**Background**
Process plants often have to send one pipe's flow to either of two others. The valves that do this sit in pipe racks, where a person can't reach them quickly. These plants need a three-way ball valve with its own air drive, switched by a solenoid valve. We expect to make 5,000 a year.

**Goals**
- Join the middle port to the left or the right port and shut the third.
- Clear passage of at least 22 mm.
- At 5 bar air, the drive gives at least 1.5 times the torque that the valve needs.
- Without air, the valve stays where it is.
- Each end position can be adjusted by at least 4 degrees either way.
- The position can be seen from outside.
- 400,000 changeovers between seal changes.

**Constraints**
- Pipe ports: three ISO 228 G1 1/4 female threads in a T.
- Line rated PN 40, shell test 60 bar. Water, oils and cleaning liquids, -10 to 120 °C. Surroundings up to 60 °C.
- Plant air 5 to 8 bar. The network's relief valve opens at 10 bar, which the drive must withstand.
- Solenoid valve: NAMUR face, two G1/4 holes 24 mm apart, M5 screws in rows 32 mm apart.
- Switch box: VDI/VDE 3845, M5 on 80 x 30 mm, shaft 20 mm high.
- Valve and drive can be exchanged separately, with a joint to ISO 5211.
- At most 215 mm along the pipe run, 110 mm across it and 255 mm high, without solenoid valve and switch box. At most 6 kg, since it hangs in the pipes.
- Line pressure can't throw out any part, even with the drive removed. Static charge must drain to the body.
- The maker is a valve and actuator firm with lathes, machining centres, gear cutting, presses and an assembly hall. Its suppliers offer forgings, castings, profiles, plastic and rubber mouldings, sheet work, coatings and standard parts.

## Design

**What the brief loads**

The valve's own torque sizes the drive. With PTFE seats at 40 bar and friction of 0.1, I estimate 25 Nm, still to be tested. The drive must then give 1.5 x 25 = 37.5 Nm at 5 bar. Strength is set by 10 bar air, with the ball blocked or a piston on its stop. The shell is set by the 60 bar test.

**Which ball, which drive, which way round**

| Choice | Taken | Alternative, and why it loses |
|---|---|---|
| Ball | L-shaped bore, 90° turn | A T-shaped bore needs 180° to go from one side port to the other. Each piston's stroke grows by 18.9 mm, so the length goes from 192 to at least 230 mm, over the 215 allowed |
| Drive | two pistons with racks on one pinion | One piston on the same 12 mm radius needs 3.1 kN, an 89 mm bore at 5 bar. It also pushes the pinion sideways all through the stroke, where two racks cancel |
| Mounting | drive bolted straight to the valve | A bracket with room for bolts and spanner adds about 40 mm: 269 mm high, over 255 |
| Air face | above the middle port | On the far side, 57 + 55 = 112 mm across, over 110 |

The drive is double-acting without springs. Air holds either end, and seat friction is meant to hold the ball when air fails.

**A ball that floats between four seats**

The ball is 54 mm with a 25 mm bore. Line pressure pushes it onto the seat of the shut port, and the stem's tang has 0.5 mm play in the ball's slot to allow this. A fourth seat on the blind wall balances the middle one. Each PTFE seat has an O-ring behind it, a 2 mm cord in 1.5 mm of room (25% squeeze), which takes up wear. The seats set the ball's size: the noses of the port ends that house them pass each other with only 1.1 mm between their corners.

The middle branch has an M60 x 1.5 thread. Its 58.4 mm core lets in the 54 mm ball and the 57 mm long stem. The side branches need only M50 x 1.5. Each port end closes metal to metal over a PTFE gasket, crushed from 1.2 to 1 mm.

The body's thinnest pressed wall is 2 mm, beside the middle gasket. At 60 bar it sees 6 x 32 / 2 = 96 MPa, against 205 yield.

**A stem that can't come out**

The stem goes in from inside, and its 24 mm collar can't pass the 16 mm bore. An O-ring and three packing rings seal it. Two disc springs press the packing with about 1,100 N, or 1,100 / 147 mm² = 7.5 MPa, more than the line's 4. A saddle keys the stem nut to the stem's square. Two sprung plungers connect ball to stem and stem to body, for the static charge.

**70 mm bore, 12 mm pitch radius**

The 37.5 Nm needs a bore of at least 64 mm. I take 70, to cover the drive's own friction. At 5 bar the pair gives (3,848 + 3,770) mm² x 0.5 x 12 mm = 45.7 Nm; one piston loses a little area to its stop rod. The stroke is 12 x π/2 = 18.85 mm. The pinion has 12 teeth of module 2, shifted by 0.4, because below 0.3 they would be undercut.

At 10 bar a blocked ball sees 91 Nm. That is too much for an ISO 5211 F04 joint (63 Nm) and within F05 (125 Nm). The valve has an F05 pad and an 11 mm square. The drive has F05 and F07 holes and a 17 mm double-square socket, so that it fits other valves too. A sleeve joins the two squares.

**Stopping both pistons at one point**

A screw in the left cap ends the outward stroke. For the inward stroke, a rod from the right cap reaches through its piston and stops it with a head. Both are set from outside. The pinion passes each stop on to the other piston, so one stop carries both thrusts, 7.6 kN at 10 bar. In the rod's M8 thread that is 7,618 / 36.6 = 208 MPa. The left screw's M6 is pressed with 7,618 / 20.1 = 379 MPa, of about 1,000 yield.

On a stop both racks push the pinion the same way, with 6.2 kN at 8 bar. Its acetal bearing rings then carry about 15 MPa above and 13 below. Play lets the ball lag by an estimated 2°, so each stop is set 2° over.

**Pieces and processes**

| Pieces | Material | Process | What it asks of the shape |
|---|---|---|---|
| Valve body, port ends, ball | stainless 316 | investment casting, machining | even walls, 0.7 mm stock on machined faces |
| Stem, stop screw, stop rod | 17-4PH | turned from bar, milled | lead-ins, seal grooves |
| Drive sleeve | 17-4PH | milled, turned, broached | through hole with rounded corners |
| Gland, centring ring | stainless 304 | turned | plain rings |
| Lock saddle | stainless 304 | stamped, bent | hole clear of the bends |
| Seats, gaskets, packing, stem washer | PTFE | turned from tube | rings that a lathe can finish from both faces |
| Cylinder | 6063-T6 | extruded, machined, honed, anodised | one section with bore and air gallery |
| Caps, pistons | A380 | die casting, machining | draft, ribs, 0.3 mm stock |
| Pinion | 42CrMo4 | turned, hobbed, nickel-plated | necks for the hob's run-out |
| Bearing rings, piston bands, guide pads, thrust washers | acetal | injection moulding | thin, even walls |
| Indicator and inserts; its screw | ABS; PA6 | injection moulding | draft, cored hub |
| Labels | PET | die cutting | rounded corners |

One cap casting serves both ends and one piston casting both pistons, so each die makes 10,000 a year. Aluminium in the drive keeps the mass down.

Cap screws, pad bolts, nuts, washers, O-rings, disc springs, plungers, shim and circlip are bought in standard sizes.

**Order of assembly**

1. Put the blind seat and its O-ring in the body. Bring the stem in through the middle opening and up the neck, then add packing, gland, springs, nut and saddle.
2. Slide the ball onto the tang. Screw in the port ends with their seats, and test shell and seats.
3. Push the pinion up into the cylinder and secure it on top with washer, shim and circlip.
4. Pass the rod through its piston, engage both racks together and wind them in. Fit the caps.
5. Put centring ring and sleeve on the valve, bolt on the drive, and fit indicator and labels.

**Check against the brief**

The model that follows doesn't yet have the stronger caps and forged pistons called for below. Both hold up its release, and so do the stops' threads until their fatigue is worked out and the valve's O-rings until their rubber is chosen.

- Flow paths: met. Middle to left at 0°, middle to right at 90°. The shut port's tightness is to be tested.
- Passage 22 mm: met, 25 mm.
- Torque 1.5 times at 5 bar: 45.7 / 25 = 1.8 before the drive's friction; both torques to be tested.
- Stays put without air: by seat friction, to be tested.
- Ends adjustable by 4°: met, 5° either way. The racks' 3 mm end gap closes by 2.9 mm at 7° past zero, where the rod's seal just reaches the chamfer of the cap's bore; at the 4° asked for it is still inside.
- Visible position: met, by coloured inserts in the indicator.
- Shell at 60 bar: 96 MPa worked, to be tested.
- Drive at 10 bar: missed by the end caps and by the cast rack teeth, which the next point deals with; the rest to be tested, with little in hand. I estimate 150 MPa in the caps' fillets, of 160 yield. A bursting cap can hurt someone, so its walls, ribs and fillets must grow until this is at most 160 / 1.5 = 107 MPa; that costs some mass and part of the 21 mm of length in hand. A ball blocked at 10 bar sees about 175 MPa in its slot, of 205.
- 400,000 changeovers: missed by the rack teeth, as is the 10 bar above; the rest to be tested. The cast rack teeth are the weak spot: about 192 MPa at the root at 8 bar and 240 at 10, locally above yield. The rod's thread is close to what it can bear for that many changeovers at 10 bar. It stays open: both stops' threads must be worked out for fatigue, and made larger, with the caps to suit, if they fall short. The pistons must be forged from aluminium 7075-T6, which yields above 400 MPa, with their teeth worked out for fatigue and their shape redrawn, since the casting's 3.5 mm ribs and 0.8° draft along the rack are too slight for forging. One forging can still serve both, but it costs more than the casting.
- Temperatures: to be tested. Direct mounting saves height but leads heat into the drive's NBR seals. If these pass 100 °C, they must be FKM.
- Liquids: open. 316 and PTFE suit water, oils and most cleaners. Hot water and alkaline cleaners can attack the valve's FKM O-rings, so the buyer must name the cleaners, and a rubber must be chosen that bears them, oils and water at 120 °C.
- Size: met, 194 x 100 x 229 mm of 215 x 110 x 255, with both stops set fully out; the length is to be checked again with the stronger caps.
- Mass 6 kg: about 5.1 kg estimated with the present caps and pistons, to be weighed with the new ones.
- Pipe, NAMUR, VDI/VDE 3845 and ISO 5211 faces: met, with G1 1/4; G1/4 24 mm apart and M5 rows 32 mm apart; M5 on 80 x 30 mm and a 20 mm shaft; F05. Undoing four M6 bolts parts drive and valve for exchange.
- Nothing thrown out: met. The stem's collar is inside, and threads hold the port ends, with or without the drive. The stem nut holds the packing. At 60 bar the middle port end's thread sees 6 x 3,217 / 510 = 38 MPa in shear, of 118.
- Static charge: a path exists through both plungers; its resistance is to be tested.
- 5,000 a year: met by the processes above, except for the pistons; whether a forge can make their new shape is still to be checked.

design.py (build123d, millimetres) builds the pieces and their assembly, and ends with product, the parts list, where each made piece names the folder of its shop programs. Its other words: bodies: what moves as one, the first standing still; joins: how the copies of a body hold; joints: a tree, each at 0 in the pose drawn; stops: copies that meet at the end of a range; couples: gears, screws, belts and cables; order: each copy with the way it comes from, and how far; show: about six seconds of the product at work; stands: false if it is held, hung or bolted down; mounted: what a wall, door or bench holds; yearly: how many are made in a year; spec: the ratings, loads, sizes and flows of such a product; turn: leaves its place by turning. Part 1 of 2:

FILE: design.py
from functools import cache
from math import acos, cos, degrees, hypot, pi, radians, sqrt, tan

from build123d import *


STOCK, DIE_STOCK = 0.7, 0.3  # on the machined faces of investment and die castings
DRAFT, RACK_DRAFT, DIAL_DRAFT = 1.5, 0.8, 0.6
POINT = 140  # drill point
# Tapped holes: major diameter, pitch, tap drill, depth of thread, depth drilled
M5 = (5, 0.8, 4.2, 8, 10.5)
M6 = (6, 1, 5, 15, 17)
M6_SHAFT = (6, 1, 5, 18, 21)
M8 = (8, 1.25, 6.8, 13, 16.5)
G14 = (13.16, 1.337, 11.8, 12.5, 15)  # ISO 228 G1/4
MOUTH, LEAD = 0.3, 0.5  # chamfers at threads, and where seals pass
WASHER_T, LOCK_T, SCREW_L = 1.6, 1, 20
KNURLS, KNURL_H, KNURL_R, KNURL_DEPTH = 40, 4.5, 1, 0.05  # on the heads of the cap screws

# Ball and seats, from the ball's centre
BALL_D, FLOW_D = 54, 25  # ball size
BALL_TOP, BALL_FLOOR, SLOT_W, SLOT_Z = 26, 10, 8, 18.5
LIP_R = 1  # rounds the ball's mouths, which sweep over the seats
VENT_D, VENT_AT = 3, 14  # hole in the slot's floor that relieves the body's cavity into the bore
TANG_W = SLOT_W - 0.5  # lets the ball float onto the seat of the shut port
SEAT_D, SEAT_BORE = 38, 26
SEAT_SPIGOT, SEAT_SEAL_D, SEAT_FLOAT = 29.6, 35, 0.1  # an O-ring between these diameters holds each seat on the ball, so far off its floor
POCKET_AT, POCKET_STEP, POCKET_FLOOR = 21, 25.6, 27  # the pockets house the whole seat
NOSE_D, THROAT_D, THROAT_AT = 41, 41.6, 25  # the side bores narrow to the noses and pass clear of the blind pocket

# Valve body and port ends
PORT_AT, OCTAGON = 57, 49
PIPE_D, PIPE_PITCH, PIPE_CORE, PIPE_DEPTH, PIPE_MOUTH = 41.91, 2.309, 39, 21.5, 0.6  # ISO 228 G1 1/4, for studs to DIN 3852-2
FUNNEL = (32, 31)  # the cone from the pipe thread down to the bore
# Branches: outside diameter, joint face, collar thickness, joint thread, inner end of that thread
SIDE = (60, 41, 3, 50, 29)
MIDDLE = (68, 36, 5, 60, 25.5)  # larger, to let ball and stem in
JOINT_PITCH, JOINT_DEPTH, RELIEF_W, RELIEF_DEPTH = 1.5, 0.8, 2.5, 1.2
GASKET_W, GASKET_T, LAND_L = 2, 1, 1.5  # the gasket's recess, which a plain land under each collar shuts
GASKET_FREE_W, GASKET_FREE_T = 1.6, 1.2  # drawn free: the collar crushes it until it fills that recess
CHAMBER_END = 12
BACK, BACK_R, BLEND = 31, 8, 2
BACK_BOSS_D, BACK_BOSS_H = 46, 2.5  # wall behind the blind seat
NECK_D, FLARE_D, FLARE_Z = 31, 36, 48
LUG_W, LUG_OUT, LUG_Z, LUG_R = 13, 19, 45, 1
PAD_Z, PAD_W, PAD_T, PAD_R = 65, 50, 6, 7
F05, F07, F05_RECESS, RECESS_DEPTH, CLEAR_M6 = 50, 70, 35, 3, 6.5  # ISO 5211
CENTRING_BORE, CENTRING_H = 31, 5.5  # ring in the recesses of pad and actuator

# Stem and packing
STEM_D, STEM_PITCH, STEM_TOP = 16, 1.5, 76
STEM_SQUARE, SQUARE_D = 11, 14  # ISO 5211 square, inside the root of the stem's thread
STEM_THREAD_Z, STEM_SEAL_Z = 54, 39
COLLAR_D, COLLAR_Z, SPOT_D, SPOT_Z, STEM_WASHER_T = 24, 26.5, 24.2, 31, 1  # the spot face confines the washer
EARTH_D, EARTH_L, EARTH_BALL, EARTH_Z, EARTH_FIT = 3, 7, 2.5, 34.5, 0.02  # sprung balls that earth ball to stem and stem to body
PACKING_D, PACKING_Z, PACKING_T, PACKINGS, GLAND_T = 21, 42.5, 2, 3, 5
PACKING_FIT = 0.08  # tight on stem and bore before the gland is loaded
WELL_D, WELL_Z, NUT_FLATS, NUT_H = 32, 52.5, 22, 6  # room for the stem nut and a box spanner
SADDLE_W, SADDLE_H, SADDLE_T, SADDLE_PLAY, PUNCH_R = 16, 7, 1, 0.4, 0.5  # keys that nut to the stem's square
DISC_D, DISC_BORE, DISC_T, DISC_H = 31.5, 16.3, 1.25, 1.8  # DIN 2093 B31.5, 2.15 high when free
WEEP_D, WEEP_Z = 3, 54.1  # drains the well and shows a leak at the stem
SOCKET, SOCKET_DEPTH, SOCKET_D = 17, 19, 23  # ISO 5211 double square, and the diameter over its corners
SOCKET_R, CORNER_D = 2, 4.2  # the blind socket is milled, and its corners are drilled free
SLEEVE_D, SLEEVE_L, SLEEVE_R, DRIVE_LEAD = 22, 18, 0.8, 1
PLAY, RUN, SHY = 0.1, 0.06, 0.5  # slip fit, running fit, and the clearance of metal beside a bearing ring

# Cylinder body, from the crossing of bore and pinion
LENGTH, HEIGHT, WIDTH, TOP_W, EDGE_R = 137, 102, 85, 67, 1
RAIL_Y, RAIL_TOP, RAIL_BOTTOM, RAIL_SLOPE = 55, 1, -44, 6
BORE = 70
BORE_MOUTH, BORE_LEAD = 71.6, 20  # diameter and angle of the lead-in for the piston seals
CAP_SEAL_D, CAP_SEAL_DEPTH = 75.2, 1.5
GALLERY_Y, GALLERY_Z, GALLERY_D = -33, -26, 4
CAP_SCREWS = (56, 88)
TOP_HOLES = (80, 30)  # VDI/VDE 3845
AIR_Z, AIR_X, AIR_ROW = (RAIL_TOP + RAIL_BOTTOM) / 2, 12, 16  # NAMUR solenoid face
AIR_SCREWS = [(-AIR_X, AIR_ROW), (0, AIR_ROW), (0, -AIR_ROW), (AIR_X, -AIR_ROW)]
FEEDS = [(-AIR_X, 3.5, 30), (AIR_X, -3.5, 22)]  # x, height and depth: port A over the gallery into the bore, B into the gallery
DIMPLE_D, DIMPLE_UP = 2, 8.5
UPPER_D, LOWER_D, THRUST_SEAT_D, THRUST_Z = 21, 35, 30, 36
LABELS = {"maker": (36, 20, -46.5, 21.5), "rating": (44, 15, 45.5, 34)}  # width, height, x, place up the slope
FILM, LABEL_R = 0.1, 1

# Pinion and pistons
MODULE, TEETH, SHIFT, PRESSURE, BACKLASH, FACE = 2, 12, 0.4, 20, 0.08, 36
WAIST_D, HUB_Z, THRUST_D, THRUST_T, SHOULDER_T = 20, -29, 28, 1.5, 3
HUB_TOP_D, HUB_CONE_L = 25, 6.5  # the hub is coned to clear the hob
BAND_T, BAND_W, BAND_GAP = 1.5, 4, 2.5  # split bearing rings
LOWER_SEAL_Z, LOWER_BAND_Z, UPPER_BAND_Z, UPPER_SEAL_Z = -45.7, -40, 41.3, 48.6
LOWER_BAND_W, UPPER_BAND_W = 7, 10  # on a stop, the pinion's rings bear the thrust of both racks
SHAFT_H, SHAFT_D, SHAFT_FLATS, FLATS_H, NAMUR_SLOT = 20, 16, 12, 11, 4  # VDI/VDE 3845
CLIP_SHAFT, CLIP_D, CLIP_T, CLIP_GROOVE = 20, 19, 1.2, 1.3  # DIN 471 20
SHIM_T, END_PLAY = 1, 0.2  # the shim is picked to leave this play
HEAD_D, HEAD_T, CROWN_T, HEAD_AT = BORE - SHY, 14, 5, 28
PISTON_BAND_Z, PISTON_SEAL_Z = 4, 10
RIM_D, BOSS_D, BOSS_CORE, RIB_T = 59, 19, 7, 3.5
RACK_W, RACK_BACK, RACK_LAND, CHANNEL_W, SKID_W, SKID_X = FACE, 21.5, 14, 11, 18, 32
RACK_R, COVE, TOOTH_ROOT_R = 1.4, 2.5, 0.38 * MODULE  # radii along the rack, round its foot and at the roots of its teeth
SCALLOP_R, SCALLOP_X, SCALLOP_Z = 6.5, 14.5, -12
RACK_GAP = 3  # from a rack's end to the other piston at 0 degrees, room for 7 degrees more
OVERRUN = 2  # degrees by which each stop is set past its end, to take up the play between pinion and ball
GUIDE_X, GUIDE_L, GUIDE_Z = 31, 20, -39
CLAW_SPAN, CLAW_W, CLAW_T, CLAW_L, CLAW_BARB, CLAW_TIP = 10.4, 8, 1.2, 4.6, 0.5, 1.6  # clip the pad between the skids
NOTCH_W, NOTCH_L, NOTCH_T, NOTCH_R = 11.8, 17, 2, 4  # where those claws catch
GAPS = range(-4, 2)  # tooth gaps, counted from the one in mesh
GROOVES = {1.5: (1.2, 2), 2: (1.7, 2.7), 3: (2.6, 4)}  # O-ring cord: depth from the bore, width; 2 and 3 are moving air seals

# End caps, from the joint face
FLANGE_T, SCREW_SEAT, SEAT_REACH = 8.5, 7.5, 7.5
CORING_DEPTH = 5  # pockets in the joint face: radius, width, middle angle, half sweep
CORINGS = [(41, 5, 90, 53), (41, 5, 270, 40), *[(39.8, 2.5, angle, 6) for angle in (22, 158, 202, 338)]]
DOME_D, DOME_TOP_D, DOME_H, CAP_WALL = 82.5, 67, 23.5, 4
CUP_D, CUP_DEPTH, STOP_BOSS_D, STOP_BOSS_Z = 19.5, 7.5, 16, -3
CAP_RIBS, CAP_RIB_T, CAP_RIB_Z = 6, 3.5, -1  # carry the thrust of both pistons from one stop to the flange
SPIGOT_L, SPIGOT_BORE = 3, 67
GALLERY_SEAL_D, SEAL_DEPTH, DUCT_D, DUCT_L, DUCT_ANGLE = 7, 1.2, 3, 18, 45
STOP_L, STOP_KEY, KEY_DEPTH, CHIP_ROOM = 35, 3, 3.5, 1
PLUNGER_D, PLUNGER_L, STOP_SEAL_Z, PLUNGER_FLOOR = 10, 9.5, 6.8, 5.5  # the stop screw's plain inner end, which seals and cannot come out
ROD_REACH, ROD_HEAD_D, ROD_HEAD_T = 33, 14.5, 5  # the right stop reaches through its piston, and its head ends the inward stroke
ROD_HOLE, ROD_SEAL_Z = PLUNGER_D + 0.3, 9
ROD_THREAD, ROD_KEY = M8, 4  # the rod holds both pistons in tension
RAMP_DEPTH, RAMP_L = 0.4, 1.2  # lifts the piston's rod seal out of the rod's empty groove at assembly

# Indicator, from its lower rim
DIAL_D, DIAL_H, DIAL_R, DIAL_WALL, DIAL_GAP = 40, 20, 3, 2.5, 1
DIAL_HUB_T, DIAL_RIB_T, DIAL_RIB_AT = 2.5, 1.5, 60
INSERT_W, INSERT_T, INSERT_IN = 8.5, 1.2, 15
DOVETAIL = 1  # each flank of an insert leans so far behind its lip
HOOK_W, HOOK_T, HOOK_TAPER, CATCH_Z, BARB, BARB_L, LEDGE_T = 5, 1.8, 6, 12, 0.7, 2, 1.5  # snap hooks of the inserts
KNOB_D, KNOB_H, CROSS_L, CROSS_W, CROSS_DEPTH = 20.5, 6.5, 21, 1.6, 3
KNOB_L, KNOB_HOLLOW = 16, 2

PITCH_R = MODULE * TEETH / 2
BASE_R = PITCH_R * cos(radians(PRESSURE))
TIP_D, ROOT_D = MODULE * (TEETH + 2 * SHIFT + 2), MODULE * (TEETH + 2 * SHIFT - 2.5)
HUB_D, JOURNAL_D, SPIGOT_D = LOWER_D - SHY, UPPER_D - SHY, BORE - 2 * PLAY
RACK_LINE = PITCH_R + SHIFT * MODULE
RACK_TIP, RACK_L = RACK_LINE - MODULE, 2 * HEAD_AT - RACK_GAP
STROKE, SPARE = PITCH_R * pi / 2, PITCH_R * radians(OVERRUN)
BORE_LEAD_L = (BORE_MOUTH - BORE) / 2 / tan(radians(BORE_LEAD))
LIP_X = FLOW_D / 2 + LIP_R
LIP_Z = sqrt((BALL_D / 2 - LIP_R) ** 2 - LIP_X ** 2)
TOP, END = HEIGHT / 2, LENGTH / 2
PINION_FOOT, PINION_TOP = RECESS_DEPTH - TOP, TOP + SHAFT_H
CLIP_Z = TOP + THRUST_T + SHIM_T + END_PLAY
SHOULDER_Z, JOURNAL_TOP = THRUST_Z - THRUST_T, CLIP_Z + 3.4
TANG_Z, DIAL_HUB_Z = SLOT_Z + SHY, SHAFT_H - FLATS_H - DIAL_GAP
STOP_THREAD_Z = PLUNGER_L + 2
GLAND_Z = PACKING_Z + PACKINGS * PACKING_T
NUT_Z, SQUARE_Z = GLAND_Z + GLAND_T + 2 * DISC_H, PAD_Z - SADDLE_T
CORNER = hypot(TOP_W / 2, TOP)
LEAN = degrees(acos(TOP_W / 2 / CORNER) - acos(WIDTH / 2 / CORNER))  # of the body's flanks
VALVE_Z = MIDDLE[0] / 2
AXIS_Z = VALVE_Z + PAD_Z + TOP
UP = (Align.CENTER, Align.CENTER, Align.MIN)
DOWN = (Align.CENTER, Align.CENTER, Align.MAX)
CUT = Mode.SUBTRACT


def turned(*corners):
    """A solid of revolution about Z through (diameter, z) or (diameter, z, fillet radius)."""
    with BuildPart() as solid:
        with BuildSketch(Plane.XZ) as section:
            Polygon(*[(d / 2, z) for d, z, *_ in corners], align=None)
            for d, z, r in (c for c in corners if len(c) == 3):
                fillet(section.vertices().sort_by_distance((d / 2, z, 0))[0], r)
        revolve(axis=Axis.Z)
    return solid.part


def ring(bore, outside, height, z=0):
    return turned((bore, z), (outside, z), (outside, z + height), (bore, z + height))


def edges_at(builder, z):
    return [e for e in builder.edges() if all(abs((e @ t).Z - z) < 0.01 for t in (0, 0.5, 1))]


def drill_end(d, depth, point=POINT):
    return [(d, -depth), (0, -depth - d / 2 / tan(radians(point / 2)))]


def tapped(d, pitch, drill, thread, depth, point=POINT):
    """The room of a blind tapped hole, down from z = 0."""
    return turned((0, 0), (d + 2 * MOUTH, 0), (d, -MOUTH), (d, -thread), (drill, -thread), *drill_end(drill, depth, point))


def seal_groove(bore, cord, z):
    """Root diameter, lower wall and width of an O-ring's groove."""
    depth, width = GROOVES[cord]
    return bore - 2 * depth, z - width / 2, width


def band_groove(bore, z, width):
    return bore - 2 * BAND_T, z - width / 2, width


STEM_GROOVE, STOP_GROOVE = seal_groove(STEM_D, 1.5, STEM_SEAL_Z), seal_groove(PLUNGER_D, 1.5, STOP_SEAL_Z)
PISTON_GROOVES = [band_groove(BORE, PISTON_BAND_Z, BAND_W), seal_groove(BORE, 3, PISTON_SEAL_Z)]
ROD_GROOVE = (PLUNGER_D - RUN + 2 * GROOVES[2][0], *seal_groove(PLUNGER_D, 2, ROD_SEAL_Z)[1:])
LOWER_GROOVES = [seal_groove(LOWER_D, 2, LOWER_SEAL_Z), band_groove(LOWER_D, LOWER_BAND_Z, LOWER_BAND_W)]
UPPER_GROOVES = [band_groove(UPPER_D, UPPER_BAND_Z, UPPER_BAND_W), seal_groove(UPPER_D, 2, UPPER_SEAL_Z), (CLIP_D, CLIP_Z, CLIP_GROOVE)]
LEFT, RIGHT, FRONT, REAR, OVER = Rot(0, -90, 0), Rot(0, 90, 0), Rot(90, 0, 0), Rot(-90, 0, 0), Rot(180, 0, 0)  # turn Z that way
ENDS = [Rot(0, 0, a) * Plane.YZ.offset(END).location for a in (180, 0)]
EARTHS = [Pos(0, 0, SLOT_Z) * OVER, Pos(0, STEM_D / 2, EARTH_Z) * REAR]  # where the sprung balls touch
EARTH_DEPTH = SHY + EARTH_L
POCKET = [(SEAT_D + 2 * MOUTH, POCKET_AT), (SEAT_D, POCKET_AT + LEAD), (SEAT_D, POCKET_STEP), (SEAT_SEAL_D, POCKET_STEP), (SEAT_SEAL_D, POCKET_FLOOR)]


def joint_core(branch):
    return branch[3] - 2 * JOINT_DEPTH


def branch_bore(branch):
    """Gasket recess, seat of the land and mouth of the joint thread in one branch of the valve body."""
    _, face, _, thread, _ = branch
    recess = thread + 2 * GASKET_W
    return [(recess, face), (recess, face - GASKET_T), (thread + PLAY, face - GASKET_T), (thread + PLAY, face - LAND_L - SHY)]


def chamber_core():
    d, pocket, floor = joint_core(MIDDLE) - 2 * STOCK, SEAT_D - 2 * STOCK, -BALL_D / 2 - 1
    return FRONT * turned((0, PORT_AT), (d, PORT_AT), (d, -POCKET_AT, 3), (pocket, -POCKET_AT), (pocket, STOCK - POCKET_STEP, 1),
                          (SEAT_SPIGOT, STOCK - POCKET_STEP), (FLOW_D - 3, floor, 1), (0, floor))


def lug():
    with BuildPart() as block:
        with BuildSketch(Plane.YZ):
            Polygon((0, LUG_Z), (0, PAD_Z), (-LUG_OUT, PAD_Z), (-LUG_OUT, LUG_Z + 4), (-NECK_D / 2 - 1, LUG_Z), align=None)
        extrude(amount=LUG_W / 2, both=True)
        fillet(block.edges(), LUG_R)
    return block.part


def valve_casting():
    core, throat, step = joint_core(SIDE) - 2 * STOCK, THROAT_D - 2 * STOCK, THROAT_AT + STOCK
    with BuildPart() as casting:
        add(FRONT * turned((0, -BACK - BACK_BOSS_H), (BACK_BOSS_D - 2 * BACK_BOSS_H, -BACK - BACK_BOSS_H, BLEND), (BACK_BOSS_D, -BACK, BLEND),
                           (MIDDLE[0], -BACK, BACK_R), (MIDDLE[0], MIDDLE[1] + STOCK), (0, MIDDLE[1] + STOCK)))
        Cylinder(SIDE[0] / 2, 2 * (SIDE[1] + STOCK), rotation=(0, 90, 0))
        fillet(casting.edges().filter_by(GeomType.BSPLINE), BLEND)
        add(turned((0, 0), (NECK_D, 0), (NECK_D, FLARE_Z), (FLARE_D, FLARE_Z + 3), (FLARE_D, PAD_Z), (0, PAD_Z)))
        fillet([e for e in casting.edges(Select.LAST).filter_by(GeomType.BSPLINE) if abs(hypot((e @ 0.5).X, (e @ 0.5).Y) - NECK_D / 2) < PLAY], BLEND)
        with BuildSketch(Plane.XY.offset(PAD_Z - PAD_T)):
            RectangleRounded(PAD_W, PAD_W, PAD_R)
        extrude(amount=PAD_T + STOCK)
        fillet(casting.faces().filter_by(Plane.XY).sort_by(Axis.Z)[0].inner_wires()[0].edges(), 0.8)
        add(lug())
        add(chamber_core(), mode=CUT)
        add(RIGHT * turned((0, -PORT_AT), (core, -PORT_AT), (core, -step, 1), (throat, -step), (throat, step), (core, step, 1), (core, PORT_AT), (0, PORT_AT)), mode=CUT)
    return casting.part


def make_valve_body():
    with BuildPart() as body:
        add(valve_casting())
        for way, branch, floor in ((LEFT, SIDE, THROAT_AT), (RIGHT, SIDE, THROAT_AT), (FRONT, MIDDLE, -CHAMBER_END)):
            (outside, face, _, thread, inner), core = branch, joint_core(branch)
            add(way * ring(0, 2 * outside, 5, face), mode=CUT)
            add(way * turned((0, face), *branch_bore(branch), (thread, face - LAND_L - SHY), (thread, inner - JOINT_PITCH),
                             (core, inner - JOINT_PITCH), (core, floor), (0, floor)), mode=CUT)
        Cylinder(THROAT_D / 2, 2 * PORT_AT, rotation=(0, 90, 0), mode=CUT)
        add(REAR * turned((0, POCKET_AT), *POCKET, (0, POCKET_FLOOR)), mode=CUT)
        split(bisect_by=Plane.XY.offset(PAD_Z), keep=Keep.BOTTOM)
        for d, z in ((F05_RECESS, PAD_Z - RECESS_DEPTH), (WELL_D, WELL_Z), (PACKING_D, PACKING_Z), (STEM_D, 0)):
            with Locations((0, 0, z)):
                Cylinder(d / 2, PAD_Z, align=UP, mode=CUT)
        with Locations((0, 0, WELL_Z)):  # lead-in for the packing
            Cone(PACKING_D / 2, PACKING_D / 2 + LEAD, LEAD / tan(radians(30)), align=DOWN, mode=CUT)
        add(Pos(0, 0, WEEP_Z) * REAR * ring(0, WEEP_D, FLARE_D), mode=CUT)
        add(turned((0, 0), (SPOT_D, 0), (SPOT_D, SPOT_Z), (STEM_D + 2 * LEAD, SPOT_Z), (0, SPOT_Z + STEM_D / 2 + LEAD)), mode=CUT)
        with Locations((0, 0, PAD_Z)), PolarLocations(F05 / 2, 4, 45):
            Hole(CLEAR_M6 / 2, PAD_T)
    return body.part


def port_casting(branch):
    outside, face, collar, thread, inner = branch
    mouth, more = PORT_AT + STOCK, 2 * STOCK
    with BuildPart() as casting:
        with BuildSketch(Plane.XY.offset(face)) as flats:
            RegularPolygon(OCTAGON / 2, 8, major_radius=False)
            fillet(flats.vertices(), 1.5)
        extrude(amount=mouth - face)
        add(turned((0, face), (OCTAGON + 8, face), (OCTAGON + 8, PORT_AT - 2.5), (OCTAGON - 3, mouth), (0, mouth)), mode=Mode.INTERSECT)
        add(turned((0, POCKET_AT - STOCK), (NOSE_D + more, POCKET_AT - STOCK), (NOSE_D + more, inner - STOCK, 1), (thread + more, inner - STOCK),
                   (thread + more, face - STOCK, 1), (outside, face - STOCK), (outside, face + collar, 1.8), (0, face + collar)))
        fillet(casting.faces().filter_by(Plane.XY).sort_by(Axis.Z)[-2].inner_wires()[0].edges(), 1)
        add(turned((0, 0), (FLOW_D - more, 0), (FLOW_D - more, FUNNEL[1] + STOCK), (PIPE_CORE - more, FUNNEL[0] + STOCK, 2),
                   (PIPE_CORE - more, mouth), (0, mouth)), mode=CUT)
    return casting.part


def port_spigot(branch):
    outside, face, _, thread, inner = branch
    return [(NOSE_D - 2 * MOUTH, POCKET_AT), (NOSE_D, POCKET_AT + MOUTH), (NOSE_D, inner), (thread - 2, inner), (thread, inner + 1), (thread, face), (outside + 1, face)]


PORT_POCKET = [*POCKET, (FLOW_D, POCKET_FLOOR), (FLOW_D, FUNNEL[1])]


def make_port_end(branch):
    outside, face, _, thread, _ = branch
    with BuildPart() as port:
        add(port_casting(branch))
        add(turned((0, POCKET_AT), *port_spigot(branch), (outside + 1, PORT_AT), (0, PORT_AT)), mode=Mode.INTERSECT)
        add(ring(thread - 2 * RELIEF_DEPTH, outside, RELIEF_W, face - LAND_L - RELIEF_W), mode=CUT)
        add(turned((0, POCKET_AT), *PORT_POCKET, (PIPE_CORE, FUNNEL[0]), (PIPE_CORE, PORT_AT - PIPE_DEPTH), (PIPE_D, PORT_AT - PIPE_DEPTH),
                   (PIPE_D, PORT_AT - PIPE_MOUTH), (PIPE_D + 2 * PIPE_MOUTH, PORT_AT), (0, PORT_AT)), mode=CUT)
    return port.part


def ball_casting():
    with BuildPart() as casting:
        Sphere(BALL_D / 2 + STOCK)
        Cylinder(BALL_D, 2 * (BALL_TOP + STOCK), mode=Mode.INTERSECT)
        for way in (LEFT, FRONT):
            add(way * ball_core(), mode=CUT)
    return casting.part


def ball_core():
    """One leg of the L, with a domed end."""
    return turned((0, PORT_AT), (FLOW_D, PORT_AT), (FLOW_D, -BALL_FLOOR, BALL_FLOOR + 2), (0, -BALL_FLOOR))


def make_ball():
    with BuildPart() as ball:
        add(ball_casting())
        Sphere(BALL_D / 2, mode=Mode.INTERSECT)
        fillet([e for e in ball.edges() if abs(e.length - pi * FLOW_D) < PLAY], LIP_R)
        Cylinder(BALL_D, 2 * BALL_TOP, mode=Mode.INTERSECT)
        with Locations((0, 0, SLOT_Z)):
            Box(SLOT_W, BALL_D, BALL_D, align=UP, mode=CUT)
        with Locations((0, -VENT_AT)):
            Cylinder(VENT_D / 2, BALL_TOP, align=UP, mode=CUT)
    return ball.part


SEAT_OUTLINE = [(SEAT_SPIGOT, POCKET_FLOOR - SEAT_FLOAT), (SEAT_SPIGOT, POCKET_STEP - SEAT_FLOAT),
                (SEAT_D - PLAY - 2 * MOUTH, POCKET_STEP - SEAT_FLOAT), (SEAT_D - PLAY, POCKET_STEP - SEAT_FLOAT - MOUTH)]


def make_seat():
    with BuildPart() as seat:
        add(turned((SEAT_BORE, POCKET_AT), (SEAT_BORE, POCKET_FLOOR - SEAT_FLOAT), *SEAT_OUTLINE, (SEAT_D - PLAY, POCKET_AT)))
        Sphere(BALL_D / 2, mode=CUT)
    return seat.part


def make_gasket(branch):
    outside = branch[3] + 2 * GASKET_W - PLAY
    return ring(outside - 2 * GASKET_FREE_W, outside, GASKET_FREE_T)


def make_stem_washer():
    return ring(STEM_D + PLAY, COLLAR_D, STEM_WASHER_T)


def make_packing_ring():
    return ring(STEM_D - RUN - PACKING_FIT, PACKING_D + PACKING_FIT, PACKING_T)


def make_gland():
    return ring(STEM_D + PLAY, PACKING_D - PLAY, GLAND_T)


STEM_OUTLINE = [(SQUARE_D - 2, STEM_TOP), (SQUARE_D, STEM_TOP - 1), (SQUARE_D, SQUARE_Z), (STEM_D - RUN, SQUARE_Z - 1),
                (STEM_D - RUN, SPOT_Z - STEM_WASHER_T), (COLLAR_D, SPOT_Z - STEM_WASHER_T), (COLLAR_D, TANG_Z)]


def make_stem():
    root, z, width = STEM_GROOVE
    with BuildPart() as stem:
        add(turned((0, STEM_TOP), *STEM_OUTLINE, (0, TANG_Z)))
        add(ring(root, COLLAR_D, width, z), mode=CUT)
        with BuildSketch(Plane.XY.offset(TANG_Z)):  # tang
            Circle(COLLAR_D)
            Rectangle(TANG_W, 3 * COLLAR_D, mode=CUT)
        extrude(amount=COLLAR_Z - TANG_Z, mode=CUT)
        with BuildSketch(Plane.XY.offset(SQUARE_Z)):  # square
            Circle(COLLAR_D)
            Rectangle(STEM_SQUARE - RUN, STEM_SQUARE - RUN, mode=CUT)
        extrude(amount=STEM_TOP - SQUARE_Z, mode=CUT)
        with Locations(*EARTHS):
            Cylinder((EARTH_D - EARTH_FIT) / 2, EARTH_DEPTH, align=DOWN, mode=CUT)
    return stem.part


def make_lock_saddle():
    span, hole = NUT_FLATS + SADDLE_PLAY, STEM_SQUARE - RUN + SADDLE_PLAY
    with BuildPart() as saddle:
        with BuildSketch(Plane.YZ), Locations((0, -SADDLE_H)):
            RectangleRounded(span + 2 * SADDLE_T, 2 * (SADDLE_H + SADDLE_T), 2 * SADDLE_T)
            RectangleRounded(span, 2 * SADDLE_H, SADDLE_T, mode=CUT)
        extrude(amount=SADDLE_W / 2, both=True)
        split(bisect_by=Plane.XY.offset(SADDLE_T - SADDLE_H))
        with BuildSketch():
            RectangleRounded(hole, hole, PUNCH_R)
        extrude(amount=SADDLE_T, mode=CUT)
    return saddle.part


def make_centring_ring():
    with BuildPart() as centring:
        add(ring(CENTRING_BORE, F05_RECESS - RUN, CENTRING_H))
        chamfer(max(edges_at(centring, 0), key=lambda e: e.length), MOUTH)
    return centring.part


def make_drive_sleeve():
    with BuildPart() as sleeve:
        with BuildSketch():
            Circle(SLEEVE_D / 2)
            Rectangle(SOCKET - RUN, SOCKET - RUN, mode=Mode.INTERSECT)
        extrude(amount=SLEEVE_L)
        top = sleeve.faces().sort_by(Axis.Z)[-1]
        chamfer(top.edges(), DRIVE_LEAD, DRIVE_LEAD / tan(radians(30)), reference=top)
        with BuildSketch():
            RectangleRounded(STEM_SQUARE, STEM_SQUARE, SLEEVE_R)
        extrude(amount=SLEEVE_L, mode=CUT)
        Cone(SQUARE_D / 2, 0, SQUARE_D / 2, align=UP, mode=CUT)
    return sleeve.part


def outline():
    """The barrel-sided section that cylinder and caps share."""
    x, y, _ = Vector(WIDTH / 2, 0).rotate(Axis.Z, LEAN)
    with BuildSketch() as section:
        with BuildLine():
            for k, angle in ((1, 0), (-1, 180)):
                CenterArc((0, 0), WIDTH / 2, angle - LEAN, 2 * LEAN)
                Polyline((k * x, k * y), (k * TOP_W / 2, k * TOP), (-k * TOP_W / 2, k * TOP), (-k * x, k * y))
        make_face()
        fillet([v for v in section.vertices() if abs(abs(v.X) - TOP_W / 2) < PLAY], EDGE_R)
    return section.sketch


def cylinder_section():
    root = TOP_W / 2 - 2
    rise = (RAIL_Y - root) * tan(radians(RAIL_SLOPE))
    with BuildSketch() as section:
        add(outline())
        Polygon((-RAIL_Y, RAIL_TOP), (-RAIL_Y, RAIL_BOTTOM), (-root, RAIL_BOTTOM - rise), (-root, RAIL_TOP + rise), align=None)
        fillet([v for v in section.vertices() if v.X < 0 and RAIL_BOTTOM - rise < v.Y < RAIL_TOP + rise], EDGE_R)
    return section.sketch


def make_cylinder():
    with BuildPart() as body:
        with BuildSketch(Plane.YZ):
            add(cylinder_section())
            Circle(BORE / 2, mode=CUT)
            with Locations((GALLERY_Y, GALLERY_Z)):
                Circle(GALLERY_D / 2, mode=CUT)
        extrude(amount=END, both=True)
        with Locations(*ENDS):
            add(turned((0, 0), (CAP_SEAL_D, 0), (CAP_SEAL_D, -CAP_SEAL_DEPTH), (BORE_MOUTH, -CAP_SEAL_DEPTH),
                       (BORE, -CAP_SEAL_DEPTH - BORE_LEAD_L), (0, -CAP_SEAL_DEPTH - BORE_LEAD_L)), mode=CUT)
            with GridLocations(*CAP_SCREWS, 2, 2):
                add(tapped(*M6), mode=CUT)
        # pinion bores and the seat of the inner thrust washer
        add(turned((0, -TOP), (LOWER_D + 2 * LEAD, -TOP), (LOWER_D, LEAD - TOP), (LOWER_D, 0), (THRUST_SEAT_D, 0),
                   (THRUST_SEAT_D, THRUST_Z), (UPPER_D + 4 * LEAD, THRUST_Z), (UPPER_D, THRUST_Z + 0.6), (UPPER_D, TOP), (0, TOP)), mode=CUT)
        with Locations((0, 0, TOP)), GridLocations(*TOP_HOLES, 2, 2):
            add(tapped(*M5), mode=CUT)
        for circle, hole in ((F05, M6), (F07, M8)):
            with Locations(Pos(0, 0, -TOP) * OVER), PolarLocations(circle / 2, 4, 45):
                add(tapped(*hole), mode=CUT)
        with Locations(Pos(0, -RAIL_Y, AIR_Z) * FRONT):
            with Locations(*AIR_SCREWS):
                add(tapped(*M5), mode=CUT)
            with Locations((-AIR_X, 0), (AIR_X, 0)):
                add(tapped(*G14, 180), mode=CUT)
            for x, up, depth in FEEDS:
                with Locations((x, up)):
                    add(turned((0, 0), (GALLERY_D, 0), *drill_end(GALLERY_D, depth)), mode=CUT)
            with Locations((0, DIMPLE_UP)):
                Cone(0, DIMPLE_D / 2, DIMPLE_D / 2, align=DOWN, mode=CUT)
    return body.part


def cap_rib():
    with BuildPart() as rib:
        with BuildSketch(Plane.YZ.offset(PLUNGER_D / 2 + 1)) as section, Locations((0, DOME_H)):
            height = DOME_H - CAP_RIB_Z
            Trapezoid(CAP_RIB_T + 2 * height * tan(radians(DRAFT)), height, 90 - DRAFT, rotation=180, align=(Align.CENTER, Align.MIN))
            fillet(section.vertices().group_by(Axis.Y)[0], 1)
        extrude(amount=BORE / 2)
    return rib.part


def cap_hollow():
    """The room between the ribs under the dome, and the pockets in the joint face."""
    ceiling, floor = DOME_H - CAP_WALL, DOME_H - CUP_DEPTH
    with BuildPart() as hollow:
        add(turned((0, STOP_BOSS_Z - 1), (SPIGOT_BORE, STOP_BOSS_Z - 1), (SPIGOT_BORE - 1.5, ceiling - 4, 4), (DOME_TOP_D - 2 * CAP_WALL, ceiling, 2),
                   (CUP_D + 2 * CAP_WALL, ceiling, 3), (CUP_D + 2 * CAP_WALL - 1, floor - CAP_WALL, 3), (STOP_BOSS_D + 1.5, floor - CAP_WALL, 1.5),
                   (STOP_BOSS_D, STOP_BOSS_Z), (PLUNGER_D - 0.6, STOP_BOSS_Z), (PLUNGER_D - 1.6, PLUNGER_FLOOR - 1.5, 0.8), (M6[2] - 0.6, PLUNGER_FLOOR - DIE_STOCK),
                   (M6[2] - 1.4, floor - CAP_WALL, 1), (0, floor - CAP_WALL)))
        with PolarLocations(0, CAP_RIBS, 30):
            add(cap_rib(), mode=CUT)
        fillet(hollow.edges(Select.NEW), 1.2)
        with BuildSketch(Plane.XY.offset(-DIE_STOCK)):
            for r, width, middle, half in CORINGS:
                SlotArc(Edge.make_circle(r, start_angle=middle - half, end_angle=middle + half), width)
            with Locations((GALLERY_Y, GALLERY_Z), (-GALLERY_Y, GALLERY_Z)):
                Circle(DUCT_D / 2 + MOUTH)
        extrude(amount=CORING_DEPTH + DIE_STOCK, dir=(0, 0, 1), taper=3 * DRAFT)
        fillet(edges_at(hollow, CORING_DEPTH), 0.6)
    return hollow.part


@cache
def cap_casting():
    lean, floor = tan(radians(2 * DRAFT)), DOME_H - CUP_DEPTH
    with BuildPart() as casting:
        with BuildSketch(Plane.XY.offset(-DIE_STOCK)):
            add(outline())
        extrude(amount=FLANGE_T + DIE_STOCK, taper=DRAFT)
        fillet(edges_at(casting, FLANGE_T), 0.6)
        with BuildSketch(Plane.XY.offset(FLANGE_T + 1)):  # sunk corners under the screw heads
            with GridLocations(CAP_SCREWS[0] + 2 * SEAT_REACH, CAP_SCREWS[1] + 2 * SEAT_REACH, 2, 2):
                RectangleRounded(4 * SEAT_REACH, 4 * SEAT_REACH, SEAT_REACH)
        extrude(amount=SCREW_SEAT - FLANGE_T - 1, taper=15, mode=CUT)
        add(turned((0, FLANGE_T), (DOME_D, FLANGE_T), (DOME_TOP_D, DOME_H, 2), (CUP_D, DOME_H, 1.5), (CUP_D - 1, floor, 1), (0, floor)))
        fillet(max(edges_at(casting, FLANGE_T), key=lambda e: e.length), 0.6)
        add(turned((0, 0), (CAP_SEAL_D, 0), (CAP_SEAL_D, -DIE_STOCK), (SPIGOT_D + 2 * (DIE_STOCK + lean * SPIGOT_L), -DIE_STOCK, 0.8),
                   (SPIGOT_D + 2 * DIE_STOCK, -SPIGOT_L), (0, -SPIGOT_L)))
        add(cap_hollow(), mode=CUT)
        with Locations((0, 0, -DIE_STOCK)), GridLocations(*CAP_SCREWS, 2, 2):  # cored leads for the screw holes
            Cone(CLEAR_M6 / 2 - 0.9, CLEAR_M6 / 2 - DIE_STOCK, FLANGE_T, align=UP, mode=CUT)
    return casting.part


def make_end_cap(side):
    """side: 1 for the right cap, -1 for the left; they differ in the stop's thread and the place of the air duct."""
    with BuildPart() as cap:
        add(cap_casting())
        add(ring(SPIGOT_D, 2 * HEIGHT, -2 * SPIGOT_L), mode=CUT)
        with GridLocations(*CAP_SCREWS, 2, 2):
            Hole(CLEAR_M6 / 2)
        Hole((ROD_THREAD if side > 0 else M6)[0] / 2)
        with Locations(Pos(0, 0, STOP_BOSS_Z) * OVER):
            CounterSinkHole(PLUNGER_D / 2, PLUNGER_D / 2 + LEAD, PLUNGER_FLOOR - STOP_BOSS_Z, 90)
        with Locations((side * GALLERY_Y, GALLERY_Z)):
            Cylinder(GALLERY_SEAL_D / 2, SEAL_DEPTH, align=UP, mode=CUT)
            with Locations(Pos(0, 0, SEAL_DEPTH) * Rot(0, 0, duct_bearing(side)) * Rot(0, DUCT_ANGLE, 0) * Pos(0, 0, -DUCT_D / 2)):
                Cylinder(DUCT_D / 2, DUCT_L, align=UP, mode=CUT)
    return cap.part


def duct_bearing(side):
    return degrees(acos(-side * GALLERY_Y / hypot(GALLERY_Y, GALLERY_Z)))


def stop_end(d):
    return [(d - 1.4, STOP_L), (d, STOP_L - 0.7), (d, PLUNGER_L + 0.7), (PLUNGER_D - RUN, PLUNGER_L - 1)]


SCREW_OUTLINE = [*stop_end(M6[0]), (PLUNGER_D - RUN, 0)]
ROD_RAMP = [(PLUNGER_D - RUN, STOP_SEAL_Z), (PLUNGER_D - RUN - 2 * RAMP_DEPTH, STOP_GROOVE[1]), (PLUNGER_D - RUN, STOP_GROOVE[1] - RAMP_L)]
ROD_OUTLINE = [*stop_end(ROD_THREAD[0]), *ROD_RAMP, (PLUNGER_D - RUN, -ROD_REACH), (ROD_HEAD_D, -ROD_REACH), (ROD_HEAD_D, -ROD_REACH - ROD_HEAD_T)]


def make_stop(profile, key):
    root, z, width = STOP_GROOVE
    with BuildPart() as screw:
        add(turned((0, STOP_L), *profile, (0, profile[-1][1])))
        add(ring(root, PLUNGER_D, width, z), mode=CUT)
        with Locations((0, 0, STOP_L)):
            add(hexagon(key, -KEY_DEPTH), mode=CUT)
            add(turned((0, 0), (key + PLAY + 2 * MOUTH, 0), (key + PLAY, -MOUTH), *drill_end(key + PLAY, KEY_DEPTH + CHIP_ROOM)), mode=CUT)
    return screw.part


def tooth_gaps(stock=0):
    """The gaps of a rack; as cast, they have this stock on the flanks and twice as much at the root."""
    slope, depth = tan(radians(PRESSURE)), 1.25 * MODULE - 2 * stock
    half = pi * MODULE / 4 + BACKLASH / 2 - stock
    with BuildPart() as gaps:
        with BuildSketch(Plane.XZ) as section, Locations(*[(RACK_LINE, k * pi * MODULE - HEAD_AT) for k in GAPS]):
            Polygon((-2 * MODULE, -half - 2 * MODULE * slope), (depth, depth * slope - half),
                    (depth, half - depth * slope), (-2 * MODULE, half + 2 * MODULE * slope), align=None)
            fillet(section.vertices().group_by(Axis.X)[-1], TOOTH_ROOT_R)
        extrude(amount=RACK_W, both=True)
    return gaps.part


def rack_foot(front):
    """The rack's bar on a piece of the crown, with the cove all round it."""
    with BuildPart() as foot:
        with BuildSketch(Plane.XY.offset(-RACK_L)), Locations(((front + RACK_BACK) / 2, 0)):
            RectangleRounded(RACK_BACK - front, RACK_W, RACK_R)
        extrude(amount=RACK_L, taper=-RACK_DRAFT)
        Cylinder(HEAD_D / 2, 1, align=UP)
        fillet([e for e in edges_at(foot, 0) if e.bounding_box().min.X > 0], COVE)
        split(bisect_by=Plane.YZ.offset(ROD_HOLE / 2 + 1))
    return foot.part


@cache
def piston_casting():
    front, height = RACK_TIP - DIE_STOCK, HEAD_T + DIE_STOCK
    with BuildPart() as casting:
        with BuildSketch():
            Circle(HEAD_D / 2 + DIE_STOCK + height * tan(radians(DRAFT)))
        extrude(amount=height, taper=DRAFT)
        with BuildSketch(Plane.XY.offset(height)) as pockets:
            Circle(RIM_D / 2)
            Circle(BOSS_D / 2, mode=CUT)
            for angle in (0, 60, 120):
                Rectangle(BORE, RIB_T, rotation=angle, mode=CUT)
            fillet(pockets.vertices(), 2)
        extrude(amount=CROWN_T - height, taper=2 * DRAFT, mode=CUT)
        fillet(edges_at(casting, CROWN_T), 1)
        add(turned((0, 0), (ROD_HOLE + 2 * LEAD, 0), (BOSS_CORE, 1.5), (BOSS_CORE - 1, HEAD_T - CROWN_T, 1.5), (0, HEAD_T - CROWN_T)), mode=CUT)
        with BuildSketch(Plane.XY.offset(-RACK_L)) as channel:  # rack, backed by two skids
            with Locations(((front + RACK_BACK) / 2, 0)):
                Rectangle(RACK_BACK - front, RACK_W)
            with Locations(((RACK_BACK + SKID_X) / 2, 0)):
                Rectangle(SKID_X - RACK_BACK, SKID_W)
                Rectangle(SKID_X - RACK_BACK, CHANNEL_W, mode=CUT)
            fillet(channel.vertices(), RACK_R)
        extrude(amount=RACK_L, taper=-RACK_DRAFT)
        fillet([e for e in edges_at(casting, 0) if e.bounding_box().min.X > 0], 0.5)
        add(rack_foot(front))
        add(tooth_gaps(DIE_STOCK), mode=CUT)
        with BuildSketch(Plane.XZ), Locations((SCALLOP_X - SCALLOP_R, SCALLOP_Z)):  # thins the bar between foot and teeth
            Circle(SCALLOP_R)
        extrude(amount=RACK_W, both=True, mode=CUT)
        with BuildSketch(Plane.XY.offset(CROWN_T)), Locations(((RACK_TIP + RACK_BACK) / 2, 0)), GridLocations(0, RACK_W / 2 + 1, 1, 2):
            SlotOverall(RACK_W / 2 - 2 * RIB_T, RIB_T, rotation=90)  # hollows the rack's root
        extrude(amount=-2 * CROWN_T, taper=2 * DRAFT, mode=CUT)
        fillet(edges_at(casting, -CROWN_T), 0.8)
    return casting.part


def make_piston(bored=False):
    """bored: with the hole and the seal's groove for the stop rod."""
    with BuildPart() as piston:
        add(piston_casting())
        add(turned((0, -RACK_L), (HEAD_D, -RACK_L), (HEAD_D, HEAD_T - MOUTH), (HEAD_D - 2 * MOUTH, HEAD_T), (0, HEAD_T)), mode=Mode.INTERSECT)
        for root, z, width in PISTON_GROOVES:
            add(ring(root, BORE, width, z), mode=CUT)
        with Locations((0, 0, -RACK_LAND)):
            Box(2 * RACK_TIP, BORE, RACK_L, align=DOWN, mode=CUT)
        with Locations((GUIDE_X + 5, 0, GUIDE_Z)):
            Box(10, BORE, GUIDE_L, mode=CUT)
        add(tooth_gaps(), mode=CUT)
        with BuildSketch(Plane.YZ.offset(GUIDE_X - CLAW_L + PLAY)), Locations((0, GUIDE_Z)):
            RectangleRounded(NOTCH_W, NOTCH_L, NOTCH_R)
        extrude(amount=-NOTCH_T, mode=CUT)
        if bored:
            Hole(ROD_HOLE / 2)
            root, z, width = ROD_GROOVE
            add(ring(0, root, width, z), mode=CUT)
    return piston.part


def make_band(bore, width):
    """A split bearing ring that runs in this bore."""
    with BuildPart() as band:
        add(ring(bore - 2 * BAND_T, bore - 2 * PLAY, width - 2 * PLAY, PLAY - width / 2))
        with Locations((-bore / 2, 0)):
            Box(bore / 2, BAND_GAP, width, mode=CUT)
    return band.part


def make_guide_pad():
    with BuildPart() as pad:
        with BuildSketch():
            Rectangle(GUIDE_L - 2 * PLAY, SKID_W)
        extrude(amount=BORE / 2 - GUIDE_X, taper=DRAFT)
        with Locations((0, 0, -GUIDE_X)):
            Cylinder(BORE / 2 - PLAY, GUIDE_L, rotation=(0, 90, 0), mode=Mode.INTERSECT)
        with BuildSketch(Plane.YZ):
            y, tip = CLAW_SPAN / 2, -CLAW_L - CLAW_TIP
            Polygon((y - CLAW_T - PLAY, 0), (y - CLAW_T + PLAY, tip), (y - PLAY, tip), (y + CLAW_BARB, -CLAW_L - MOUTH),
                    (y + CLAW_BARB, -CLAW_L), (y, -CLAW_L), (y, 0), align=None)
            mirror(about=Plane.YZ)
        extrude(amount=CLAW_W / 2, both=True)
    return pad.part


def flank_point(r, side):
    """A point on the involute of the pinion tooth that lies on X."""
    a = radians(PRESSURE)
    b = acos(min(1, BASE_R / r))
    half = (MODULE * (pi / 2 + 2 * SHIFT * tan(a)) - BACKLASH) / (2 * PITCH_R) + tan(a) - a - tan(b) + b
    return Vector(r, 0).rotate(Axis.Z, side * degrees(half))


PINION_OUTLINE = [(SHAFT_D - 2 * LEAD, PINION_TOP), (SHAFT_D, PINION_TOP - LEAD), (SHAFT_D, JOURNAL_TOP), (CLIP_SHAFT - 2 * LEAD, JOURNAL_TOP),
                  (CLIP_SHAFT - RUN, JOURNAL_TOP - LEAD), (CLIP_SHAFT - RUN, TOP + 1), (JOURNAL_D, TOP + 1 - MOUTH), (JOURNAL_D, SHOULDER_Z),
                  (THRUST_D, SHOULDER_Z), (THRUST_D, FACE / 2), (TIP_D, FACE / 2), (TIP_D, -FACE / 2), (HUB_TOP_D, HUB_Z), (HUB_D, HUB_Z - HUB_CONE_L),
                  (HUB_D, PINION_FOOT)]
WAISTS = [(WAIST_D, FACE / 2, SHOULDER_Z - SHOULDER_T - FACE / 2), (WAIST_D, HUB_Z, -FACE / 2 - HUB_Z)]  # run-out for the hob


def make_pinion():
    radii = [BASE_R + (TIP_D / 2 - BASE_R) * k / 4 for k in range(5)]
    with BuildSketch() as tooth:
        with BuildLine():
            for side in (1, -1):
                Spline(*[flank_point(r, side) for r in radii])
                Line((0, 0), flank_point(BASE_R, side))
            ThreePointArc(flank_point(TIP_D / 2, 1), (TIP_D / 2, 0), flank_point(TIP_D / 2, -1))
        make_face()
    with BuildPart() as pinion:
        add(turned((0, PINION_TOP), *PINION_OUTLINE, (SOCKET_D + 2 * LEAD, PINION_FOOT), (0, PINION_FOOT + SOCKET_D / 2 + LEAD)))
        for root, z, width in [*WAISTS, *LOWER_GROOVES, *UPPER_GROOVES, (ROOT_D, -FACE / 2, FACE)]:
            add(ring(root, BORE, width, z), mode=CUT)
        with BuildSketch(), PolarLocations(0, TEETH):
            add(tooth.sketch)
        extrude(amount=FACE / 2, both=True)
        with BuildSketch(Plane.XY.offset(-TOP)):
            for angle in (0, 45):
                RectangleRounded(SOCKET, SOCKET, SOCKET_R, rotation=angle)
            with PolarLocations((SOCKET_D - CORNER_D) / 2, 8):
                Circle(CORNER_D / 2)
        extrude(amount=SOCKET_DEPTH, mode=CUT)
        with Locations((0, 0, PINION_TOP)):
            with GridLocations(0, SHAFT_FLATS + SHAFT_D, 1, 2):
                Box(SHAFT_D, SHAFT_D, FLATS_H, align=DOWN, mode=CUT)
            Box(NAMUR_SLOT, SHAFT_D, NAMUR_SLOT, align=DOWN, mode=CUT)
            add(tapped(*M6_SHAFT), mode=CUT)
    return pinion.part


def make_thrust_washer():
    return ring(UPPER_D, THRUST_D, THRUST_T)


def drum(inset):
    """The indicator's outer form, or the same so much smaller all round."""
    d, top = DIAL_D - 2 * inset, DIAL_H - inset
    return turned((0, 0), (d, 0), (d - 2 * top * tan(radians(DIAL_DRAFT)), top, max(DIAL_R - inset, 0.8)), (0, top))


def insert_form(play):
    half, knee = INSERT_W / 2 + DOVETAIL / 2 - play, DIAL_D / 2 - 2 * INSERT_T
    flank = [(0, half), (knee, half), (DIAL_D / 2 + 0.5, half - DOVETAIL)]
    with BuildPart() as form:
        with BuildSketch(Plane.XY.offset(DIAL_H)):
            Polygon(*[(x, -y) for x, y in flank], *flank[::-1], align=None)
        extrude(amount=-DIAL_H, taper=DIAL_DRAFT)
        split(bisect_by=Plane.YZ.offset(INSERT_IN))
        add(drum(INSERT_T), mode=CUT)
    return form.part


def hook_relief():
    """The room on the inner side of an insert's hook, which leaves a barb with its lead-in."""
    with BuildPart() as relief:
        with BuildSketch(Plane.XZ):
            Polygon((0, DIAL_H), (0, CATCH_Z - BARB_L), (INSERT_IN + PLAY, CATCH_Z - BARB_L), (INSERT_IN - BARB, CATCH_Z),
                    (INSERT_IN, CATCH_Z), (INSERT_IN + PLAY, DIAL_H), align=None)
        extrude(amount=INSERT_W, both=True)
    return relief.part


def make_insert():
    root = DIAL_H - INSERT_T / 2
    with BuildPart() as insert:
        add(insert_form(PLAY))
        add(drum(0), mode=Mode.INTERSECT)
        with BuildSketch(Plane.XY.offset(root)), Locations((INSERT_IN, 0)):
            Rectangle(2 * HOOK_T, HOOK_W)
        extrude(amount=CATCH_Z - BARB_L - root, taper=HOOK_TAPER)
        add(hook_relief(), mode=CUT)
    return insert.part


def dial_bore():
    with BuildPart() as bore:
        with BuildSketch(Plane.XY.offset(DIAL_HUB_Z)):
            Circle(SHAFT_D / 2 + PLAY)
            Rectangle(DIAL_D, SHAFT_FLATS + 2 * PLAY, mode=Mode.INTERSECT)
        extrude(amount=DIAL_H, taper=-DIAL_DRAFT)
    return bore.part


def make_indicator():
    ceiling = DIAL_H - DIAL_WALL
    with BuildPart() as dial:
        add(drum(0))
        add(drum(DIAL_WALL), mode=CUT)
        with BuildSketch(Plane.XY.offset(DIAL_HUB_Z)):
            Circle(SHAFT_D / 2 + DIAL_HUB_T)
            Rectangle(DIAL_D, SHAFT_FLATS + 2 * DIAL_HUB_T, mode=Mode.INTERSECT)
        extrude(amount=DIAL_H - DIAL_HUB_Z - 1, taper=-DIAL_DRAFT)
        with BuildSketch(Plane.XY.offset(ceiling)):  # ribs behind the ends of the flats
            for angle in (DIAL_RIB_AT, -DIAL_RIB_AT):
                Rectangle(DIAL_D - DIAL_WALL, DIAL_RIB_T, rotation=angle)
        extrude(amount=DIAL_HUB_Z - ceiling, taper=DIAL_DRAFT)
        add(dial_bore(), mode=CUT)
        with BuildSketch(Plane.XY.offset(ceiling)), PolarLocations(INSERT_IN - LEDGE_T / 2, 4):  # ledges for the hooks
            Rectangle(LEDGE_T, HOOK_W - 1)
        extrude(amount=CATCH_Z + 2 * PLAY - ceiling, taper=DIAL_DRAFT)
        with PolarLocations(0, 4):
            add(insert_form(0), mode=CUT)
            with Locations((INSERT_IN, 0, DIAL_H)):
                Box(HOOK_T + PLAY, HOOK_W + PLAY, 2 * DIAL_WALL, align=(Align.MIN, Align.CENTER, Align.MAX), mode=CUT)
    return dial.part

def make_indicator_screw():
    r = M6[0] / 2
    with BuildPart() as screw:
        with BuildSketch(Plane.XZ):
            with BuildLine():
                TangentArc((0, KNOB_H), (KNOB_D / 2, 1), tangent=(1, 0))
                Polyline((KNOB_D / 2, 1), (KNOB_D / 2, 0), (r + 4, 0), (r + 2, KNOB_HOLLOW), (r + 0.5, KNOB_HOLLOW), (r, 0), (r, -KNOB_L),
                         (r / 2, -KNOB_L), (r / 2 - 0.2, 0), (0, 0), (0, KNOB_H))
            make_face()
        revolve(axis=Axis.Z)
        for plane in (Plane.XZ, Plane.YZ):  # cross recess
            with BuildSketch(plane):
                Polygon((-1, KNOB_H - CROSS_DEPTH), (1, KNOB_H - CROSS_DEPTH), (CROSS_L / 2, KNOB_H), (-CROSS_L / 2, KNOB_H), align=None)
            extrude(amount=CROSS_W / 2, both=True, mode=CUT)
    return screw.part


def make_label(kind):
    with BuildPart() as label:
        with BuildSketch():
            RectangleRounded(*LABELS[kind][:2], LABEL_R)
        extrude(amount=FILM)
    return label.part


# Standard parts


def hexagon(flats, height):
    with BuildPart() as prism:
        with BuildSketch():
            RegularPolygon(flats / 2, 6, major_radius=False)
        extrude(amount=height)
    return prism.part


def make_nut(d, flats, height):
    bevel = flats / 14
    with BuildPart() as nut:
        add(hexagon(flats, height))
        add(turned((d, 0), (0.95 * flats, 0), (1.2 * flats, bevel), (1.2 * flats, height - bevel), (0.95 * flats, height), (d, height)), mode=Mode.INTERSECT)
    return nut.part


def shank(length):
    return [(6, 0), (6, 0.6 - length), (4.8, -length), (0, -length)]


def make_cap_screw():
    with BuildPart() as screw:
        add(turned((0, 6), (9, 6), (10, 5.4), (10, 0), *shank(SCREW_L)))
        add(Pos(0, 0, 2.7) * hexagon(5, 4), mode=CUT)
        with BuildSketch(), PolarLocations(5 + KNURL_R - KNURL_DEPTH, KNURLS):
            Circle(KNURL_R)
        extrude(amount=KNURL_H, mode=CUT)
    return screw.part


def make_pad_bolt():
    with BuildPart() as bolt:
        add(make_nut(0, 10, 4))
        add(turned((0, 0), *shank(SCREW_L)))
    return bolt.part


def make_lock_washer():  # as pressed, without its teeth
    return ring(6.4, 11, LOCK_T)


def make_o_ring(bore, cord):
    with BuildPart() as seal:
        Torus((bore + cord) / 2, cord / 2)
    return seal.part


def make_earthing_plunger():  # its ball pressed in by 0.2, without the spring inside
    with BuildPart() as plunger:
        add(turned((0, -SHY), (EARTH_D, -SHY), (EARTH_D, 1 - EARTH_DEPTH), (EARTH_D - 2 * MOUTH, -EARTH_DEPTH), (0, -EARTH_DEPTH)))
        Sphere(EARTH_BALL / 2, align=DOWN)
    return plunger.part


def make_disc_spring():  # as pressed, when it gives about 1100 N
    return turned((DISC_BORE, 0), (DISC_BORE + 2, 0), (DISC_D, DISC_H - DISC_T), (DISC_D, DISC_H), (DISC_D - 2, DISC_H), (DISC_BORE, DISC_T))


def make_circlip():
    with BuildPart() as clip:
        with BuildSketch():
            with Locations((-0.5, 0)):
                Circle(11.6)
            with Locations((11.2, 2.8), (11.2, -2.8)):
                Circle(2)
                Circle(1, mode=CUT)
            Circle(CLIP_D / 2, mode=CUT)
            with Locations((CLIP_D / 2, 0)):
                Rectangle(8, 1.8, mode=CUT)
        extrude(amount=CLIP_T)
    return clip.part


AIR_RINGS = {"Piston seal": (64.5, 3), "Cap seal": (71, 2), "Gallery seal": (4, 1.5), "Stop seal": (7.5, 1.5), "Rod seal": (9.5, 2),
             "Lower pinion seal": (31.5, 2), "Upper pinion seal": (17.5, 2)}
O_RINGS = AIR_RINGS | {"Stem seal": (13.5, 1.5), "Seat seal": (30, 2)}

if __name__ == "__main__":
    valve, drive = Pos(0, 0, VALVE_Z), Pos(0, 0, AXIS_Z)
    caps = [drive * end for end in ENDS]
    pistons = [cap * Pos(0, 0, HEAD_AT - END) * Rot(0, 0, 180) for cap in caps]
    stops = [pistons[0] * Pos(0, 0, HEAD_T + STROKE + SPARE), pistons[1] * Pos(0, 0, ROD_REACH - SPARE)]
    cups = [cap * Pos(0, 0, DOME_H - CUP_DEPTH) for cap in caps]
